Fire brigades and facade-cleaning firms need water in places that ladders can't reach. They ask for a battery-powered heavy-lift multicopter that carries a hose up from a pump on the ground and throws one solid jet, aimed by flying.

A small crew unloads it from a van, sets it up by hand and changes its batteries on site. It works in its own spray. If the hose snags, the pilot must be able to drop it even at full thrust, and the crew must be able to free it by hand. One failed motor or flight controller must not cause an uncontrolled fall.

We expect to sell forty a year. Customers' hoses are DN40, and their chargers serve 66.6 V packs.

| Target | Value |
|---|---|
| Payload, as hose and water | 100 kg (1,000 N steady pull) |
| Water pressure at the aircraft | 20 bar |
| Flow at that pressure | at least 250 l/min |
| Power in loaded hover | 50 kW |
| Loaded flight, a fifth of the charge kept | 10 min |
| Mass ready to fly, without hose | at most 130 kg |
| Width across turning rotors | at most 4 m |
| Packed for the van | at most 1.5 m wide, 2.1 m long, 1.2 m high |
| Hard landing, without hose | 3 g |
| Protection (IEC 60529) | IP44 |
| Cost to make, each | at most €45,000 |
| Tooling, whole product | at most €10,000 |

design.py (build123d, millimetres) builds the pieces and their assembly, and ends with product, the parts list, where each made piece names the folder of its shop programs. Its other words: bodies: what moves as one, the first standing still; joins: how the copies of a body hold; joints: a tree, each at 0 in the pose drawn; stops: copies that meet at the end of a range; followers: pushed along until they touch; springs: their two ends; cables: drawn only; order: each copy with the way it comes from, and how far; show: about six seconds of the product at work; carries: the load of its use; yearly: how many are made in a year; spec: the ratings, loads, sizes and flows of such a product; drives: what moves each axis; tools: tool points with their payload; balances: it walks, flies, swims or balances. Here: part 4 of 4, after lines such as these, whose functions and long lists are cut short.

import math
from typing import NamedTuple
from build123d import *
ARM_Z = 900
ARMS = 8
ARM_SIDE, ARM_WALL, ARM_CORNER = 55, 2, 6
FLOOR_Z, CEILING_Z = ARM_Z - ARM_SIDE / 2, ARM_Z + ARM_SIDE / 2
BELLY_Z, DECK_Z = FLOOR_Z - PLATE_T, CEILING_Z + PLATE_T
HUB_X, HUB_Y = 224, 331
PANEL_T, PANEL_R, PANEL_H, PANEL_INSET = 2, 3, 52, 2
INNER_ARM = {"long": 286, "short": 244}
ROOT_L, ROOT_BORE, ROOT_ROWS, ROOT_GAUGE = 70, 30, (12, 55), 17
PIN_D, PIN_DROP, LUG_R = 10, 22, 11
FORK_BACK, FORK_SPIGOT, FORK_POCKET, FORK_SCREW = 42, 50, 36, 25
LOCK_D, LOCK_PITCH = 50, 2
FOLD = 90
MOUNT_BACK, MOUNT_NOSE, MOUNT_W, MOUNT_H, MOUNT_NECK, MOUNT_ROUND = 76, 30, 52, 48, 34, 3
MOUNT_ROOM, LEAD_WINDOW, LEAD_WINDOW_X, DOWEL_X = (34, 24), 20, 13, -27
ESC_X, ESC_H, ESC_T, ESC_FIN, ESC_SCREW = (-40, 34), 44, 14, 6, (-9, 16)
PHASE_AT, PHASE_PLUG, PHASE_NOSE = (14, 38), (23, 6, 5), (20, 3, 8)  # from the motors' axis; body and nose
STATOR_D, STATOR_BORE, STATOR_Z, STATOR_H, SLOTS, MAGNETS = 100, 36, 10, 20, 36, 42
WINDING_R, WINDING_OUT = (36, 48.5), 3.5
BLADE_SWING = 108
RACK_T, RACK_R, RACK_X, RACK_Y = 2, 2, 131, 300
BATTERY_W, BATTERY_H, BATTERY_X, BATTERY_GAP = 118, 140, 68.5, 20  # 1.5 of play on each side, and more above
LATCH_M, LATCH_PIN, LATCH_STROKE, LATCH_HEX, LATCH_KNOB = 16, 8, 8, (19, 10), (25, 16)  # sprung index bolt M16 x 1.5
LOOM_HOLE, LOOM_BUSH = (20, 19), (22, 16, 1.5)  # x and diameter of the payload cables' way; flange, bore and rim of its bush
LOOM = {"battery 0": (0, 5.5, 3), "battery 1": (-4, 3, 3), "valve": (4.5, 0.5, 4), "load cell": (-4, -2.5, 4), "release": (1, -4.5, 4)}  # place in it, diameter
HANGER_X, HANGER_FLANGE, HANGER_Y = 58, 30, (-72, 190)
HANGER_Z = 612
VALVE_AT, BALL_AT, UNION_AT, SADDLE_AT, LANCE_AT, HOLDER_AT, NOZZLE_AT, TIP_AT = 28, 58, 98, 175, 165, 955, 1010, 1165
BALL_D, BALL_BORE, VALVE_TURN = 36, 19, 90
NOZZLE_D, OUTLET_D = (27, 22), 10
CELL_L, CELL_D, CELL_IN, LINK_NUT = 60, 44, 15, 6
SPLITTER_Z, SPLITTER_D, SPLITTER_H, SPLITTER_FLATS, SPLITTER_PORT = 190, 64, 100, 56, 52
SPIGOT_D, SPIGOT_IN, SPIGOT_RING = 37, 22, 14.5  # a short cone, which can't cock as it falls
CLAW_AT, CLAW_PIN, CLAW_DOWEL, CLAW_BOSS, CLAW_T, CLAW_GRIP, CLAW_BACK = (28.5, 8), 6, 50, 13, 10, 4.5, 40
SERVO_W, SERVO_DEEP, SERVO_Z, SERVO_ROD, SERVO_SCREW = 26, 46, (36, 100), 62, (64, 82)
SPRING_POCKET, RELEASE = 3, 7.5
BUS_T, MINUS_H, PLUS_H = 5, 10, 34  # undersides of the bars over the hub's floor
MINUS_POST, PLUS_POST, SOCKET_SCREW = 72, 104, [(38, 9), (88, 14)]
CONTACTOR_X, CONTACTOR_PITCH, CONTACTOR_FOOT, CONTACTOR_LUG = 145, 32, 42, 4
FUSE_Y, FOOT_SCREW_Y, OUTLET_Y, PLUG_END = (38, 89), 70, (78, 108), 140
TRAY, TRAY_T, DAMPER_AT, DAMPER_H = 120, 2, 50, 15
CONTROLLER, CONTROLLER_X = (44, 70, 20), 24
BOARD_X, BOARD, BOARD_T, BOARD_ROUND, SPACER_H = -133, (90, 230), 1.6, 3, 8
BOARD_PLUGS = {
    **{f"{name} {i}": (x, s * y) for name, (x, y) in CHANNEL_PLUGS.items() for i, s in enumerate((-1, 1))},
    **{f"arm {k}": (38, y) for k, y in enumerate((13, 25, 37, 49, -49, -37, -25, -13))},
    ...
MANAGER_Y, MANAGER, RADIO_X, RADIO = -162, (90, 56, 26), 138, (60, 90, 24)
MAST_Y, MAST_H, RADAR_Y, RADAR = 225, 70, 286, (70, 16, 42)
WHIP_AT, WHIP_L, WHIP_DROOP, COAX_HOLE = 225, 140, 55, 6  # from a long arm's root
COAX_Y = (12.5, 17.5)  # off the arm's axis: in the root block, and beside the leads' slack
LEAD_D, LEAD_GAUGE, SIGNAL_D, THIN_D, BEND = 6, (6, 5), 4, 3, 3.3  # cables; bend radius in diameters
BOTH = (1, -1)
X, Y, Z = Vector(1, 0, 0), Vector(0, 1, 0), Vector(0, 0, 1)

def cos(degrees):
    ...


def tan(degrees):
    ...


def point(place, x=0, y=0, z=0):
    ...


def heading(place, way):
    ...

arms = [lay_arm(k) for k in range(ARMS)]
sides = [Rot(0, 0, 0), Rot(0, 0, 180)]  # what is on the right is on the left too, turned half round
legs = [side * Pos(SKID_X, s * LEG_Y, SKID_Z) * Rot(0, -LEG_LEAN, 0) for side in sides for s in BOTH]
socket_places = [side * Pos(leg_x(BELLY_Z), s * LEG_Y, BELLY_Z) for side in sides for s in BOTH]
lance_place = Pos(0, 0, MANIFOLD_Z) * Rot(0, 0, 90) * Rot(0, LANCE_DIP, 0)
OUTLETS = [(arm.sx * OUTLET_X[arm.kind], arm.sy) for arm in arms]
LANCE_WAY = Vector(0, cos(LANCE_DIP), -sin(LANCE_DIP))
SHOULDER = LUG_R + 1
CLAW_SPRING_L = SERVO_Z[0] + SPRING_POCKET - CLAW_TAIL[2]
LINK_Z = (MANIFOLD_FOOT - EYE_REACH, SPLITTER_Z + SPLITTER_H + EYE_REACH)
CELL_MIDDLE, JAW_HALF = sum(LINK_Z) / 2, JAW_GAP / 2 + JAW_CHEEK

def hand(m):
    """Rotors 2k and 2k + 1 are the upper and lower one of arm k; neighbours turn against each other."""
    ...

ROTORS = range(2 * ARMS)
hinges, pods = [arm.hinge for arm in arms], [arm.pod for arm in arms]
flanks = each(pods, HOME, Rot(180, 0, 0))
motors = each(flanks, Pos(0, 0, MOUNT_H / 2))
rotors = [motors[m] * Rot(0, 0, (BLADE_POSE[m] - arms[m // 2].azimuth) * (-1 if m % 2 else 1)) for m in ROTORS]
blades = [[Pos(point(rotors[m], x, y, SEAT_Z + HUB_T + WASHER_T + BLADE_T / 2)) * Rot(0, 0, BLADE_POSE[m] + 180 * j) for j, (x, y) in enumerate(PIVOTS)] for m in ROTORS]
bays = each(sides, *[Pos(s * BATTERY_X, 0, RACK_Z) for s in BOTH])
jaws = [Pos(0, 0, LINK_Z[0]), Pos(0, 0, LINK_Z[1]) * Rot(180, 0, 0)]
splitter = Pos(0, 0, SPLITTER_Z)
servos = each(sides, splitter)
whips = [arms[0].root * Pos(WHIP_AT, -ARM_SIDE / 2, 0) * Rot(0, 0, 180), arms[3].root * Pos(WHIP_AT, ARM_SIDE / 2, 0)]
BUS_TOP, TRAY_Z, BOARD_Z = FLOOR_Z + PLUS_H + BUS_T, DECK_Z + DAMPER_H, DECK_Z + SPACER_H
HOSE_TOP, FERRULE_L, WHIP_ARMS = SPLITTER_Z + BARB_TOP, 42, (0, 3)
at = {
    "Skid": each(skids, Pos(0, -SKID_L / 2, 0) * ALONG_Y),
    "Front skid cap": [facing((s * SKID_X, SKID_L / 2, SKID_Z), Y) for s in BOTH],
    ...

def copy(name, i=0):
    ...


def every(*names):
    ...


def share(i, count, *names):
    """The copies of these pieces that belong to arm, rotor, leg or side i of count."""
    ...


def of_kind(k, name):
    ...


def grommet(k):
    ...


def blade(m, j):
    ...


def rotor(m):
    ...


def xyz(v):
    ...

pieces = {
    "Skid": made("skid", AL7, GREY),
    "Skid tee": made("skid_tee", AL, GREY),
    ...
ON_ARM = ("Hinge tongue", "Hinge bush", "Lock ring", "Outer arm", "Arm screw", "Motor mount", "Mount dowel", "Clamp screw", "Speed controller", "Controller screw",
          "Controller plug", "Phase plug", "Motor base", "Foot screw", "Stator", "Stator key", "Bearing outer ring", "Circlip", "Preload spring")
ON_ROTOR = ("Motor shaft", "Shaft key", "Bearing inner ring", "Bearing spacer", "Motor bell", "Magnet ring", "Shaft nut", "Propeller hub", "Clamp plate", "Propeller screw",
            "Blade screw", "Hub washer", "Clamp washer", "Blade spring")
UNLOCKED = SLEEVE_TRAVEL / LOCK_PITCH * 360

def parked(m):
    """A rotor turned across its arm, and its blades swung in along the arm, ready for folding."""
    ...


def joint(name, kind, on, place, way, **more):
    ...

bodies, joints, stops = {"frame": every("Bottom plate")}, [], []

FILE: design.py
for k, arm in enumerate(arms):
    name, lock, tongue, fork, sleeve = f"arm {k + 1}", f"lock {k + 1}", copy("Hinge tongue", k), copy("Hinge fork", k), copy("Lock sleeve", k)
    bodies |= {name: share(k, ARMS, *ON_ARM), lock: [sleeve]}
    stowed = {key: value for m in (2 * k, 2 * k + 1) for moves in parked(m) for key, value in moves.items()}
    joints += [joint(f"fold {k + 1}", "hinge", "frame", arm.hinge * Pos(0, 0, -PIN_DROP), Y, moves=name, range=[0, FOLD], after={lock: UNLOCKED, **stowed}, holds_by=[sleeve, fork]),
               joint(lock, "screw", name, arm.hinge, X, pitch=LOCK_PITCH, range=[0, UNLOCKED], holds_by=[copy("Lock ring", k), sleeve])]
    stops += [{"joint": f"fold {k + 1}", "at": end, "between": [tongue, fork]} for end in (0, FOLD)]
    stops += [{"joint": lock, "at": 0, "between": [sleeve, fork]}, {"joint": lock, "at": UNLOCKED, "between": [sleeve, copy("Arm screw", 2 * k)]}]
for m in ROTORS:
    bodies[rotor(m)] = share(m, len(ROTORS), *ON_ROTOR)
    joints.append(joint(rotor(m), "hinge", f"arm {m // 2 + 1}", Pos(motors[m].position), Z * hand(m)))
    for j in (0, 1):
        name = f"{rotor(m)} blade {j + 1}"
        bodies[name] = [blade(m, j)]
        joints.append(joint(name, "hinge", rotor(m), blades[m][j], Z, range=[-BLADE_SWING, BLADE_SWING], holds_by=[copy("Clamp washer", 2 * m + j), blade(m, j)]))
for i, place in enumerate(at["Battery"]):
    latch, bolt = f"latch {i + 1}", share(i, len(bays), "Latch pin", "Battery latch")
    bodies |= {latch: bolt[:1], f"battery {i + 1}": [copy("Battery", i)]}
    joints += [joint(latch, "slide", "frame", at["Latch pin"][i], -Z, range=[0, LATCH_STROKE], holds_by=bolt),
               joint(f"battery {i + 1}", "slide", "frame", place * Pos(0, 0, BATTERY_H / 2), Y, range=[0, RACK_Y], comes_out=True, after={latch: LATCH_STROKE})]
    stops += [{"joint": latch, "at": end, "between": bolt} for end in (0, LATCH_STROKE)]
bodies |= {"valve": every("Valve ball"), "link": every("Link jaw", "Jaw pin", "Link nut", "Load cell"),
           "splitter": ["Link eye-2", *every("Splitter", "Release servo", "Servo screw", "Claw dowel", "Claw spring"), *every("Hose tail", "Feed ferrule")[1::2]],
           "drop": every("Swivel lower ring"), "swivel": every("Hose spigot", "Swivel upper ring", "Spigot ring", "Supply hose", "Supply ferrule")}
joints += [joint("valve", "hinge", "frame", at["Valve"][0], Z, range=[0, VALVE_TURN]),
           joint("link", "ball", "frame", jaws[0], Z, slack=True, holds_by="load"),
           joint("splitter", "ball", "link", Pos(jaws[1].position), Z, slack=True, holds_by="load"),
           joint("drop", "slide", "splitter", splitter, -Z, range=[0, SPIGOT_IN + 5], comes_out=True, after={f"release {i + 1}": RELEASE for i in (0, 1)},
                 holds_by=["Release claw-1", "Swivel lower ring-1"]),
           joint("swivel", "hinge", "drop", splitter, Z)]
followers, springs = [], []
for i, place in enumerate(servos):
    release, claw, rod = f"release {i + 1}", f"claw {i + 1}", copy("Servo rod", i)
    bodies |= {release: [rod], claw: [copy("Release claw", i)]}
    joints += [joint(release, "slide", "splitter", at["Servo rod"][i] * Pos(0, 0, SERVO_Z[0]), Z, range=[0, RELEASE]),
               joint(claw, "hinge", "splitter", place * Pos(0, *CLAW_AT), X, range=[0, 13])]
    stops += [{"joint": release, "at": end, "between": [rod, copy("Release servo", i)]} for end in (0, RELEASE)]
    followers.append({"joint": claw, "between": [copy("Release claw", i), rod], "toward": -1})
    springs.append({"copy": copy("Claw spring", i), "from": [claw, xyz(at["Claw spring"][i].position)], "to": ["splitter", xyz(point(at["Claw spring"][i], z=CLAW_SPRING_L))]})

# Rotors are driven directly, and the controller finds their angle from the phases: no gearing, brake or encoder
drives = [{"joint": rotor(m), "by": [copy("Stator", m), copy("Magnet ring", m)], "rated": 8, "peak": 13, "speed": 4400 * 6} for m in ROTORS]
drives += [{"joint": "valve", "by": every("Valve", "Valve ball"), "rated": 4, "peak": 6, "speed": 45},
           # The claws open in 0.7 s. Dry, each takes 750 N under the hose and 20 bar (2,600 N), and 1,300 N when it is snagged at full thrust (4,540 N)
           *[{"joint": f"release {i + 1}", "by": share(i, 2, "Release servo", "Servo rod"), "rated": 1000, "peak": 1500, "speed": 10} for i in (0, 1)]]


# ---------------------------------------------------------------- joins
def pairs(first, second, how):
    """Each copy of the first piece with the copy of the second that it belongs to."""
    return [[copy(first, i), copy(second, i * len(at[second]) // len(at[first])), how] for i in range(len(at[first]))]


def bar(name, i):
    """The cross bar that leg i holds: legs 0 and 3 are the front ones."""
    return copy(name, 0 if i in (0, 3) else 1)


joins = [
    *pairs("Skid tee", "Skid", "glue"), *pairs("Skid tee", "Lower leg", "glue"), *pairs("Leg coupling", "Upper leg", "glue"),
    *pairs("Bar tee", "Upper leg", "glue"), *pairs("Brace tee", "Upper leg", "glue"), *pairs("Brace tee", "Brace", "glue"),
    *[[copy("Bar tee", 2 * i + j), bar(name, i), "glue"] for i in range(4) for j, name in enumerate(("Low bar", "Top bar"))],
    *pairs("Stay anchor", "Upper leg", "glue"), *pairs("Leg socket", "Upper leg", "glue"),
    *pairs("Skid tee pin", "Skid tee", "press"), *pairs("Brace tee pin", "Brace tee", "press"), *pairs("Bar tee pin", "Bar tee", "press"),
    *pairs("Coupling pin", "Leg coupling", "press"), *pairs("Anchor pin", "Stay anchor", "press"), *pairs("Socket pin", "Leg socket", "press"),
    *pairs("Front skid cap", "Skid", "press"), *pairs("Rear skid cap", "Skid", "press"), *pairs("Sling clamp", "Low bar", "clamp"),
    *[[copy(name, k), of_kind(k, "inner arm"), "glue"] for k in range(ARMS) for name in ("Root block", "Hinge fork", "Root collar")],
    *[[copy("Whip antenna", i), of_kind(k, "inner arm"), "glue"] for i, k in enumerate(WHIP_ARMS)],
    *[[copy("Blanking plug", i), of_kind(k, "inner arm"), "press"] for i, k in enumerate((4, 7))], *[[grommet(k), copy("Root block", k), "press"] for k in range(ARMS)],
    *pairs("Side panel seal", "Side panel", "glue"), *pairs("End panel seal", "End panel", "glue"), *pairs("Corner seal", "Bottom plate", "glue"), *pairs("Drain", "Bottom plate", "press"),
    *pairs("Outer arm", "Hinge tongue", "glue"), *pairs("Hinge bush", "Hinge tongue", "glue"),  # bonded bushes put no lasting stress into the knuckle
    *pairs("Motor mount", "Outer arm", "clamp"), *pairs("Mount dowel", "Motor mount", "press"),
    *pairs("Controller plug", "Speed controller", "press"), *pairs("Phase plug", "Speed controller", "press"),
    *pairs("Stator", "Motor base", "glue"), *pairs("Bearing outer ring", "Motor base", "press")[::2], *pairs("Circlip", "Motor base", "snap"), *pairs("Magnet ring", "Motor bell", "glue"),
    *pairs("Clinch nut", "Bottom plate", "press"), *pairs("Loom seal", "Bottom plate", "press"), *pairs("Arm plug", "Arm socket", "press"),
    ["Cable bush-1", "Battery rack-1", "press"], ["Cable bush-2", "Payload pan-1", "press"], *pairs("Rack pad", "Battery rack", "glue"),
    *pairs("Claw dowel", "Splitter", "press"), *pairs("Swivel upper ring", "Hose spigot", "press"),
    *pairs("Flight controller", "Avionics tray", "glue"),
    *pairs("Lance union", "Lance", "glue"), *pairs("Nozzle holder", "Lance", "weld"),  # the root is bonded, so that it keeps its temper
    *pairs("Feed ferrule", "Feed hose", "crimp")[::2], *pairs("Hose tail", "Feed hose", "crimp")[::2], *pairs("Feed ferrule", "Hose tail", "crimp"),
    *pairs("Supply ferrule", "Supply hose", "crimp"), *pairs("Hose spigot", "Supply hose", "crimp"),
]


# ---------------------------------------------------------------- order of assembly
def put(copies, way=None, travel=0):
    return {"put": copies if isinstance(copies, list) else [copies], **({"from": xyz(way), "travel": travel} if way else {})}


def driven(copies, travel):
    """Screws, nuts and pins, each along its own axis; those that point the same way go in one step."""
    steps = {}
    for name in copies:
        piece, _, number = name.rpartition("-")
        steps.setdefault(tuple(round(c, 4) + 0 for c in heading(at[piece][int(number) - 1], Z)), []).append(name)
    return [put(names, Vector(way), travel) for way, names in steps.items()]


def group(name, steps, way, travel):
    return [{"group": name, "steps": steps}, put("@" + name, way, travel)]


def gear_side(i):
    def two(*names):
        return share(i, 2, *names)

    up, y = heading(legs[2 * i], Z), heading(sides[i], Y)
    brace = [put(copy("Brace", i)), *[put(tee, y * s, 40) for tee, s in zip(two("Brace tee"), BOTH)]]
    return [put(copy("Skid", i)), *[put(tee, y * s, 220) for tee, s in zip(two("Skid tee"), BOTH)], *driven(two("Front skid cap", "Rear skid cap"), 35),
            put(two("Lower leg"), up, 40), put(two("Leg coupling"), up, 40), put(two("Upper leg"), up, 40), put(two("Bar tee")[::2], up, 600),
            *group(f"brace {i + 1}", brace, up, 330), put(two("Bar tee")[1::2], up, 200), put(two("Stay anchor"), up, 100), put(two("Leg socket"), up, 60),
            *driven(two("Skid tee pin", "Brace tee pin", "Coupling pin", "Anchor pin", "Socket pin") + two("Bar tee pin")[::2], 45),
            *driven(two("Coupling bolt"), 50), *driven(two("Coupling nut"), 20)]


def low_bar(i):
    return [put(copy("Low bar", i)), *[put(clamp, X * s, 210) for clamp, s in zip(share(i, 2, "Sling clamp"), BOTH)], *driven(share(i, 2, "Sling screw"), 25)]


def inner_arm(k):
    out = heading(hinges[k], X)
    return [put(of_kind(k, "inner arm")), put(copy("Root collar", k), -out, 100), put(copy("Root block", k), -out, 80), put(copy("Hinge fork", k), out, 60),
            put(grommet(k), -out, 15), *driven(share(k, ARMS, "Fork screw"), 20)]


def outer_arm(k):
    out, across = heading(hinges[k], X), heading(hinges[k], Y)
    shank = [put(copy("Hinge tongue", k)), *driven(share(k, ARMS, "Hinge bush"), 20), put(copy("Lock ring", k), out, 80), put(copy("Outer arm", k), out, 65)]
    return [*group(f"outer arm {k + 1}", shank, -Z, 70), put(copy("Hinge pin", k), across, 75), put(copy("Hinge nut", k), -across, 20),
            put(copy("Lock sleeve", k), out, 610), put(copy("Motor mount", k), out, 85),
            *[step for j, s in enumerate(BOTH) for step in group(f"controller {2 * k + j + 1}", [
                put(copy("Speed controller", 2 * k + j)), put(copy("Controller plug", 2 * k + j), across * -s, 15), put(copy("Phase plug", 2 * k + j), Z * s, 15)], across * s, 20)],
            *driven(share(k, ARMS, "Clamp screw", "Controller screw"), 30)]


def motor(m):
    """It is built and balanced on the bench with its foot screws lying in it; these are tightened through the vents, by turning the bell."""
    def one(name):
        return copy(name, m)

    up, outer, inner = heading(motors[m], Z), share(m, len(ROTORS), "Bearing outer ring"), share(m, len(ROTORS), "Bearing inner ring")
    steps = [put(one("Motor base")), put([outer[0], inner[0]], -up, 20), put(one("Circlip"), -up, 10), put(one("Bearing spacer"), up, 25), put(one("Preload spring"), up, 15),
             put([outer[1], inner[1]], up, 15), put(one("Stator key"), heading(motors[m], X), 25), put(one("Stator"), up, 30), put(share(m, len(ROTORS), "Foot screw"), up, 45),
             put(one("Motor shaft"), -up, 65), {"put": [one("Shaft key")], "path": [xyz(heading(rotors[m], X) * 5), xyz(up * 30)]},
             *group(f"bell {m + 1}", [put(one("Motor bell")), put(one("Magnet ring"), -up, 15)], up, 50), put(one("Shaft nut"), up, 20)]
    return group(f"motor {m + 1}", steps, up, 20)


def propellers(lower):
    """Of the eight upper or the eight lower motors."""
    way, ms = (-Z if lower else Z), ROTORS[lower::2]

    def eight(name):
        return [c for m in ms for c in share(m, len(ROTORS), name)]

    return [put(eight("Propeller hub"), way, 20), put(eight("Hub washer"), way, 20), put([blade(m, j) for m in ms for j in (0, 1)], way, 30),
            put(eight("Clamp washer"), way, 20), put(eight("Blade spring"), way, 20), put(eight("Clamp plate"), way, 20), put(eight("Propeller screw") + eight("Blade screw"), way, 45)]


water_head = [put("Manifold-1"), put(every("Valve", "Valve ball"), LANCE_WAY, 25), put("Hanger-1", Z, 20), *driven(every("Manifold screw"), 120),
              put("Lance saddle-1", -Z, 70), *driven(every("Saddle screw"), 120)]
rack = [put("Battery rack-1"), put(every("Centre rail", "Key strip"), Z, 160), put("Cable bush-1", Z, 160), put(every("Load beam", "Rack pad"), -Z, 40),
        *driven(every("Rail screw", "Key screw"), 50), *driven(every("Beam bolt"), 160), *[put(share(i, len(bays), "Battery latch", "Latch pin"), -Z, 50) for i in range(len(bays))],
        *group("pan", [put("Payload pan-1"), put("Cable bush-2", Z, 10)], -Z, 40), *group("water head", water_head, -Z, 50), *driven(every("Hanger bolt"), 120)]
airframe = [put("Bottom plate-1"), put(every("Clinch nut", "Loom seal", "Drain"), Z, 15), put(every("Battery socket"), -Z, 50), put(every("Post"), Z, 20),
            *[step for k in range(ARMS) for step in group(f"inner arm {k + 1}", inner_arm(k), Z, 70)],
            *driven(every("Battery socket screw", "Lower post screw", "Lower root screw"), 70)]
lance = [put("Lance-1"), put("Nozzle holder-1", LANCE_WAY, 30), put("Lance union-1", -LANCE_WAY, 60), put("Nozzle-1", LANCE_WAY, 25)]
link = [put("Load cell-1"), *[step for i, s in enumerate(BOTH) for step in group(f"jaw {i + 1}", [put(copy("Link jaw", i)), put(copy("Link nut", i), Z * -s, 30)], Z * s, 25)]]
claws = [*[put(copy("Release claw", i), Y * s, 30) for i, s in enumerate(BOTH)], *driven(every("Claw dowel"), 60),
         *[put(share(i, 2, "Release servo", "Servo rod"), Y * s, 30) for i, s in enumerate(BOTH)], *driven(every("Servo screw"), 60), put(every("Claw spring"), X, 25)]
hose = [put("Hose spigot-1"), put("Spigot ring-1", Z, 25), put(every("Swivel upper ring", "Swivel lower ring"), -Z, 70), put("Supply hose-1", -Z, 60), put("Supply ferrule-1", -Z, 170)]

order = [
    *gear_side(1),
    *[step for i in (0, 1) for step in group(f"low bar {i + 1}", low_bar(i), X, 40)], put(every("Top bar"), X, 40),
    *group("right gear", gear_side(0), X, 45), *driven(every("Bar tee pin")[1::2], 45),
    *group("rack", rack, Z, 380), *group("airframe", airframe, Z, 70), *driven(every("Rack screw"), 40),
    *[{"put": share(i, 4, "Socket screw")[2:], "path": [[0, 0, -28], xyz(heading(place, X) * 900)]} for i, place in enumerate(socket_places)],
    put([screw for i in range(4) for screw in share(i, 4, "Socket screw")[:2]], -Z, 840),
    *[{"put": [of_kind(k, "stay")], "path": [[0, 0, -25], xyz(heading(hinges[k], X) * 600)]} for k in range(ARMS)], *driven(every("Stay screw"), 25),
    put(every("Insulator", "Contactor"), Z, 65), put("Minus busbar-1", Z, 55), put(every("Arm socket"), Z, 50),
    *driven(every("Insulator screw", "Minus terminal screw", "Contactor screw", "Arm socket screw"), 70),
    put(every("Plus busbar", "Battery link"), Z, 30), put(every("Arm fuse"), Z, 30), *driven(every("Plus terminal screw", "Fuse screw"), 35),
    *[put([copy("Arm plug", k) for k, arm in enumerate(arms) if arm.sy == s], Y * s, 20) for s in BOTH],
    *[step for i, (panel, fitting) in enumerate(zip(every("Side panel", "End panel"), every("Stop button", "Arming key switch", "Camera", "Status lamp")))
      for step in group(f"panel {i + 1}", [put(panel), *driven([fitting, copy("Panel nut", i)], 45)], Z, 65)],
    *driven(every("Panel screw"), 20), put("Top plate-1", Z, 20), *driven(every("Upper root screw", "Upper post screw"), 25),
    {"put": every("Side panel seal", "End panel seal", "Corner seal"), "in_place": "poured"},
    put(every("Damper", "Board spacer", "Power manager", "Radio", "Radar", "Satellite antenna"), Z, 20), put(every("Avionics tray", "Signal board"), Z, 60),
    *driven(every("Tray screw", "Board screw", "Module screw"), 80), put(every("Flight controller"), Z, 60),
    *[put(copy("Whip antenna", i), heading(place, Y), 20) for i, place in enumerate(whips)], *driven(every("Blanking plug"), 10),
    *[step for k in range(ARMS) for step in outer_arm(k)], *driven(every("Arm screw", "Mount dowel"), 25),
    *[step for m in ROTORS for step in motor(m)],
    *group("lance", lance, LANCE_WAY, 120), put("Link eye-1", -Z, 25), *group("load link", link, -Z, 45), put("Jaw pin-1", X, 45),
    *group("splitter", [put("Splitter-1"), put("Link eye-2", Z, 25)], -Z, 45), put("Jaw pin-2", X, 45),
    *[step for i, s in enumerate(BOTH) for step in group(f"feed {i + 1}", [put(copy("Feed hose", i)), put(share(i, 2, "Feed ferrule"), X * -s, 45),
                                                                           put(share(i, 2, "Hose tail"), X * -s, 55)], X * s, 25)],
    *group("hose", hose, -Z, 55), *claws,
    put("Canopy gasket-1", Z, 90), put(every("Canopy spacer"), Z, 10), put("Canopy-1", Z, 90), *driven(every("Canopy screw"), 20),
    *[{**put(share(i, 2, "Battery"), Y * s, 1700), "aside": {pin: xyz(Z * -LATCH_STROKE) for pin in share(i, 2, "Latch pin")}} for i, s in enumerate(BOTH)],
    *propellers(0), *propellers(1),
]


# ---------------------------------------------------------------- cables
def cable(d, colour, *corners):
    """A cable through its corners, each rounded; a body's name among them carries those that follow."""
    body, marks, rows = "frame", [], []
    for corner in corners:
        if isinstance(corner, str):
            body = corner
        else:
            marks.append((body, Vector(corner)))
    ways = [(b - a).normalized() for (_, a), (_, b) in zip(marks, marks[1:])]
    for (body, p), before, after in zip(marks, [ways[0], *ways], [*ways, ways[-1]]):
        half, r = before.get_angle(after) / 2, BEND * d
        arc = [(p, after)]
        if half > 0.5:
            crown = p + (after - before).normalized() * r * (1 / cos(half) - 1)
            arc = [(p - before * r * tan(half), before), *[(crown, (before + after).normalized())] * (half > 20), (p + after * r * tan(half), after)]
        rows += [[body, xyz(q), xyz(way)] for q, way in arc if not rows or (q - Vector(rows[-1][1])).length > 0.5]
    return {"d": d, "finish": f"{colour} rubber", "through": rows}


def beside(corners, left, up):
    """A level run, moved to its left and up."""
    normals = [Z.cross(b - a).normalized() for a, b in zip(corners, corners[1:])]
    return [p + (m + n) / (1 + m.dot(n)) * left + Z * up for p, m, n in zip(corners, [normals[0], *normals], [*normals, normals[-1]])]


def to_board(plug, d, height, *corners):
    """The cable goes on at this height over the deck, and comes down into its plug."""
    x, y = BOARD_X + BOARD_PLUGS[plug][0], BOARD_PLUGS[plug][1]
    *before, last = corners
    return cable(d, "black", *before, (*tuple(last)[:2], DECK_Z + height), (x, y, DECK_Z + height), (x, y, BOARD_Z + BOARD_T))


# Waves of slack, along and off the axis: in the inner arm's free length, and in the outer arm from the fold pin.
# They hold 42 mm or more; the fold takes 37, and the leads wear a braided sleeve through it
INNER_WAVE = [(0, 0), (0.2, 14), (0.5, -14), (0.8, 14), (1, 0)]
OUTER_WAVE = [(190, 0), *[(215 + 36 * i, 9.5 * (-1) ** i) for i in range(7)], (456, 0)]


def arm_cables(k):
    arm, (x, s) = arms[k], OUTLETS[k]
    plug, way = Vector(x, s * PLUG_END, ARM_Z), heading(arm.root, X)
    if arm.kind == "long":
        turns = [arm.node.position + way * (x - arm.node.position.X) / way.X]
    else:
        turns = [Vector(x, point(arm.node, 32).Y, ARM_Z), point(arm.node, 32)]
    room = INNER_ARM[arm.kind] - ROOT_L - FORK_SPIGOT

    def run(left, up, *end):
        wave = [point(arm.root, ROOT_L + room * along, left + swing, up + swing) for along, swing in INNER_WAVE]
        return [*beside([plug, *turns, wave[0] - heading(arm.root, (0, left, up))], left, up), *wave[1:],
                point(arm.hinge, -SHOULDER, left, up), f"arm {k + 1}", point(arm.hinge, SHOULDER, left, up),
                *[point(arm.hinge, along, left, up + swing) for along, swing in OUTER_WAVE], *end]

    leads = [cable(LEAD_D, "red" if up > 0 else "black", *run(v * LEAD_GAUGE[0], up * LEAD_GAUGE[1], *[
        point(arm.pod, LEAD_WINDOW_X, v * y, up * LEAD_GAUGE[1]) for y in (LEAD_GAUGE[0], MOUNT_W / 2)])) for v in BOTH for up in BOTH]
    throttle = cable(SIGNAL_D, "grey", *run(0, 0, *[point(arm.pod, LEAD_WINDOW_X - 4.5, y) for y in (0, MOUNT_W / 2)]))
    branch = cable(SIGNAL_D, "grey", f"arm {k + 1}", *[point(arm.pod, LEAD_WINDOW_X + 4.5, v * MOUNT_W / 2) for v in BOTH])
    phases = [cable(LEAD_D, colour, f"arm {k + 1}", *[point(flank, PHASE_AT[0] + 7 * u, PHASE_AT[1], z) for z in (ESC_H / 2 + PHASE_PLUG[2], MOUNT_H / 2 + STATOR_Z - WINDING_OUT)])
              for flank in flanks[2 * k:2 * k + 2] for u, colour in ((-1, "red"), (0, "yellow"), (1, "black"))]
    tail = [(x, s * (OUTLET_Y[1] - 5), BUS_TOP)] * 2
    return [*leads, throttle, branch, *phases, to_board(f"arm {k}", THIN_D, 42, *tail)]


def side_cables(i):
    """What the right and front have, and the left and rear too."""
    def turned(*corners):
        return [point(sides[i], *corner) for corner in corners]

    s, panel_x, panel_y = BOTH[i], HUB_X - PANEL_INSET - PANEL_T, HUB_Y - PANEL_INSET - PANEL_T
    coil_x, coil_z = CONTACTOR_X + 15, FLOOR_Z + 20
    return [
        to_board(f"controller {i}", SIGNAL_D, 56, *turned((CONTROLLER_X, 10, TRAY_Z + TRAY_T + CONTROLLER[2])) * 2),
        to_board(f"throttle {i}", LEAD_D, 62, *turned((CONTROLLER_X, -20, TRAY_Z + TRAY_T + CONTROLLER[2])) * 2),
        cable(SIGNAL_D, "black", *turned(*[(x, y, DECK_Z + 32) for x, y in ((0, MAST_Y - 4.5), (0, MAST_Y - 30), (12, 130), (12, CONTROLLER[1] / 2))])),
        to_board(f"radar {i}", SIGNAL_D, 50, (-12, s * RADAR_Y, DECK_Z + 25), (-12, s * (RADAR_Y - 24), DECK_Z + 25), (BOARD_X + 13, s * 130)),
        to_board(("camera", "lamp")[i], SIGNAL_D, 50, *turned((0, panel_y - 20, ARM_Z), (0, RISER_Y, ARM_Z), (0, RISER_Y))),
        *[to_board(f"{('stop', 'key')[i]} {j}", THIN_D, 52, *turned(*[(x, y * s * way, z) for x, y, z in (
            (panel_x - 34, 3, ARM_Z), (panel_x - 45, 3, ARM_Z), (panel_x - 45, 60, ARM_Z), (panel_x - 45, RISER_Y, DUCT_Z), (RISER_X, RISER_Y, DUCT_Z), (RISER_X, RISER_Y, DECK_Z))]))
          for j, way in enumerate((-1, 1))],
        to_board(f"cut-off {i}", THIN_D, 54, (RADIO_X - RADIO[0] / 2, -s * 42, DECK_Z + 14), (80, -s * 42, DECK_Z + 14), (80, -s * 42)),
        to_board(f"supply {i}", LEAD_D, 45, *[(x, s * MANAGER_Y, DECK_Z + 13) for x in (-MANAGER[0] / 2, -80)], (BOARD_X - 12, -s * 130)),
        manager_lead(i, "red", 40, (40, -60, DUCT_Z), (PLUS_POST, -40, DUCT_Z), (PLUS_POST, -20, LUG_Z), (PLUS_POST, -5, LUG_Z)),
        manager_lead(i, "orange", -40, (-40, -60, DUCT_Z), *[(x - CONTACTOR_X, -CONTACTOR_PITCH, z) for x, z in ((45, DUCT_Z), (23, LUG_Z), (5, LUG_Z))]),
        manager_lead(i, "black", 10, (10, -12, DUCT_Z), (10, -12, MINUS_LUG_Z), (MINUS_POST - 5, -1, MINUS_LUG_Z)),
        to_board(f"coil {i}", THIN_D, 50, *turned((coil_x, CONTACTOR_PITCH / 2 - 35, coil_z), (coil_x, -60, coil_z), (coil_x, 6 - RISER_Y, DUCT_Z),
                                                  (RISER_X, 6 - RISER_Y, DUCT_Z), (RISER_X, 6 - RISER_Y))),
    ]


def loom(plug, level, *corners):
    """Rises from this level through the middle of the hub, and passes under the tray."""
    x, y, d = LOOM[plug]
    return to_board(plug, d, 49, *corners, (LOOM_HOLE[0] + x, y, level), (LOOM_HOLE[0] + x, y, DECK_Z + 8), (-30, 3 * y, DECK_Z + 8), (-RISER_X, 3 * y, DECK_Z + 8), (-RISER_X, 3 * y))


def coax(k, s, y, height):
    """From the radio to the whip on arm k, which lies on side s."""
    x, root = RADIO_X - 18 + 3 * (s - 1), arms[k].root
    return cable(THIN_D, "black", (x, RADIO[1] / 2, DECK_Z + height), (x, y, DECK_Z + height), (s * 80, y, DECK_Z + height), (s * 80, y, DUCT_Z - 2), (s * 80, 150, DUCT_Z - 2),
                 *[point(root, x, -s * y) for x, y in ((-70, COAX_Y[0]), (ROOT_L + 2, COAX_Y[0]), (ROOT_L + 14, COAX_Y[1]), (WHIP_AT, COAX_Y[1]), (WHIP_AT, ARM_SIDE / 2))])


def past_eyes(x, level):
    """A bight of slack from the load link to the frame, and on round the hanger's rear edge."""
    return (x, -55, LINK_Z[0] - 50), (x, -130, LINK_Z[0]), "frame", (x, HANGER_REAR, LINK_Z[0] + 50), (x, HANGER_REAR, level)


def manager_lead(i, colour, x, *corners):
    y = MANAGER_Y + MANAGER[1] / 2
    return cable(SIGNAL_D, colour, *[point(sides[i], *corner) for corner in [(x, y, DECK_Z + 8), (x, y + 22, DECK_Z + 8), (x, y + 46, DUCT_Z), *corners]])


DUCT_Z, RISER_X, RISER_Y = CEILING_Z - 7, 76, 113
LUG_Z, MINUS_LUG_Z = BUS_TOP + SIGNAL_D / 2, FLOOR_Z + MINUS_H + BUS_T + SIGNAL_D / 2
HANGER_REAR, SERVO_TOP = HANGER_Y[0] - 10, SPLITTER_Z + SERVO_Z[1]
valve_gland = [point(lance_place, x, y, -53) for x, y in ((BALL_AT, -24), (BALL_AT, -40), (HANGER_REAR, -40))]

# Supply rails
#   Traction, 66.6 V (75.6 V full): four 18S packs of 400 A, each with its own power button, two to a twin socket. Each socket feeds the plus busbar
#     through its link and a contactor (500 A, 800 A for 2 min), and the minus busbar directly. 750 A in loaded hover, 1,600 A at peak.
#   Flight 12 V, 3 A, twice: each of two channels has a power manager on its own battery link, ahead of the contactor, and its own fuse, 5 V
#     regulator (2 A), flight controller, coil and coil transistor, and feeds nothing else. One channel alone brings the aircraft down under control.
#   Accessory 12 V, 8 A: the managers' second outputs in parallel, limited apart from the flight outputs. Every plug on it has a fuse of its own.
# Loads and inputs
#   Sixteen motors, 100 A peak: each has a 120 A controller on its pod, three phase leads with a plug, and a pair of 10 mm2 silicone leads from its
#     own 100 A fuse and its arm's plug. Each controller has its own throttle wire, behind a resistor, which either flight controller can drive;
#     they brake electrically and need no encoder.
#   Arming key, stop button and the radio's cut-off relay: one pole of each lies in series with each contactor's coil (12 V, 0.5 A). Any of them
#     cuts all sixteen drives and the precharge, whatever the flight controllers do; the hose release and the avionics stay alive. The cut-off is
#     worked from the ground station, and stays open until the crew has left the rotors' ring.
#   Precharge: a manager charges the plus busbar only while its coil's chain is closed, and its ready contact lets the coil pull in only after that.
#   Valve (0.5 A), two release servos (2.5 A each, the second on a jumper), load cell and status lamp: accessory 12 V and the water kit's own CAN bus,
#     125 kbit/s; all but the lamp are in the loom through the middle of the hub.
#   Battery monitors (from each twin socket, in the same loom), two radars and the radio: the flight CAN bus, 250 kbit/s.
#   Camera, radars, and the radio with its fan: accessory 12 V; two coaxial leads go to the whips.
#   Flight controllers: 5 V, both buses, the arming line and sixteen throttle lines at the signal board; each has a lead to its satellite receiver.
cables = [
    *[one for k in range(ARMS) for one in arm_cables(k)], *side_cables(0), *side_cables(1),
    *[loom(f"battery {i}", BELLY_Z - 26, (s * 30, LOOM[f"battery {i}"][1], BELLY_Z - 26)) for i, s in enumerate(BOTH)],
    loom("valve", HANGER_Z + 35, *valve_gland, (valve_gland[2].X, valve_gland[2].Y, HANGER_Z + 35)),
    loom("load cell", HANGER_Z + 45, "link", (0, -CELL_D / 2, CELL_MIDDLE), (0, -55, CELL_MIDDLE), *past_eyes(0, HANGER_Z + 45)),
    loom("release", HANGER_Z + 55, "splitter", (8, -SERVO_ROD, SERVO_TOP), (8, -SERVO_ROD, SERVO_TOP + 20), (8, -110, LINK_Z[1] + 20), "link", (8, -55, CELL_MIDDLE - 20),
         *past_eyes(8, HANGER_Z + 55)),
    cable(SIGNAL_D, "black", "splitter", *[(x, s * SERVO_ROD, SERVO_TOP - 10) for x, s in ((SERVO_W / 2, -1), (45, -1), (45, 1), (SERVO_W / 2, 1))]),
    to_board("radio", SIGNAL_D, 63, (RADIO_X - RADIO[0] / 2, 8, DECK_Z + 14), (80, 8, DECK_Z + 14), (80, 8)),
    coax(0, 1, 92, 12), coax(3, -1, 78, 18),
]


def spin(turns):
    return {rotor(m): 360 * turns + parked(m)[0][rotor(m)] for m in ROTORS}


show = [
    {"move": {**spin(1), "valve": VALVE_TURN}, "seconds": 1, "steady": True},
    {"move": {**spin(5), "valve": 0, "swivel": 180}, "seconds": 2, "steady": True},
    {"move": {"valve": VALVE_TURN, **{key: value for m in ROTORS for key, value in parked(m)[1].items()}, **{f"lock {k + 1}": UNLOCKED for k in range(ARMS)}}, "seconds": 1.2},
    {"move": {**{f"fold {k + 1}": FOLD for k in range(ARMS)}, **{f"release {i + 1}": RELEASE for i in (0, 1)}}, "seconds": 1.8},
]

product = {
    "name": "Eight-arm firefighting and cleaning multicopter",
    "yearly": 40,
    "pieces": pieces,
    "bodies": bodies,
    "joins": joins,
    "joints": joints,
    "stops": stops,
    "followers": followers,
    "springs": springs,
    "drives": drives,
    "tools": [{"on": "Hose spigot-1", "at": [0, 0, SPLITTER_Z], "payload_kg": 100}],
    "balances": True,
    "carries": [{"on": ["Hose spigot-1"], "newtons": 1000}],
    "cables": cables,
    "order": order,
    "show": show,
    "spec": {
        "grams": 117000,
        "size": [None, None, 1000],
        "loads": [{"on": "Motor mount-1", "newtons": 510, "way": [0, 0, 1]}, {"on": "Nozzle-1", "newtons": 315, "way": xyz(-LANCE_WAY)}, {"in": "Manifold-1", "bar": 20}],
        "volts": 66.6,
        "watts": 50000,
        "ip": 44,
        "flows": [{"of": "water", "bar": 20, "in": [0, 0, 10], "out": xyz(point(lance_place, TIP_AT - 3)), "open": {"valve": 0}, "shut": {"valve": VALVE_TURN}, "bore": OUTLET_D - 1}],
    },
}
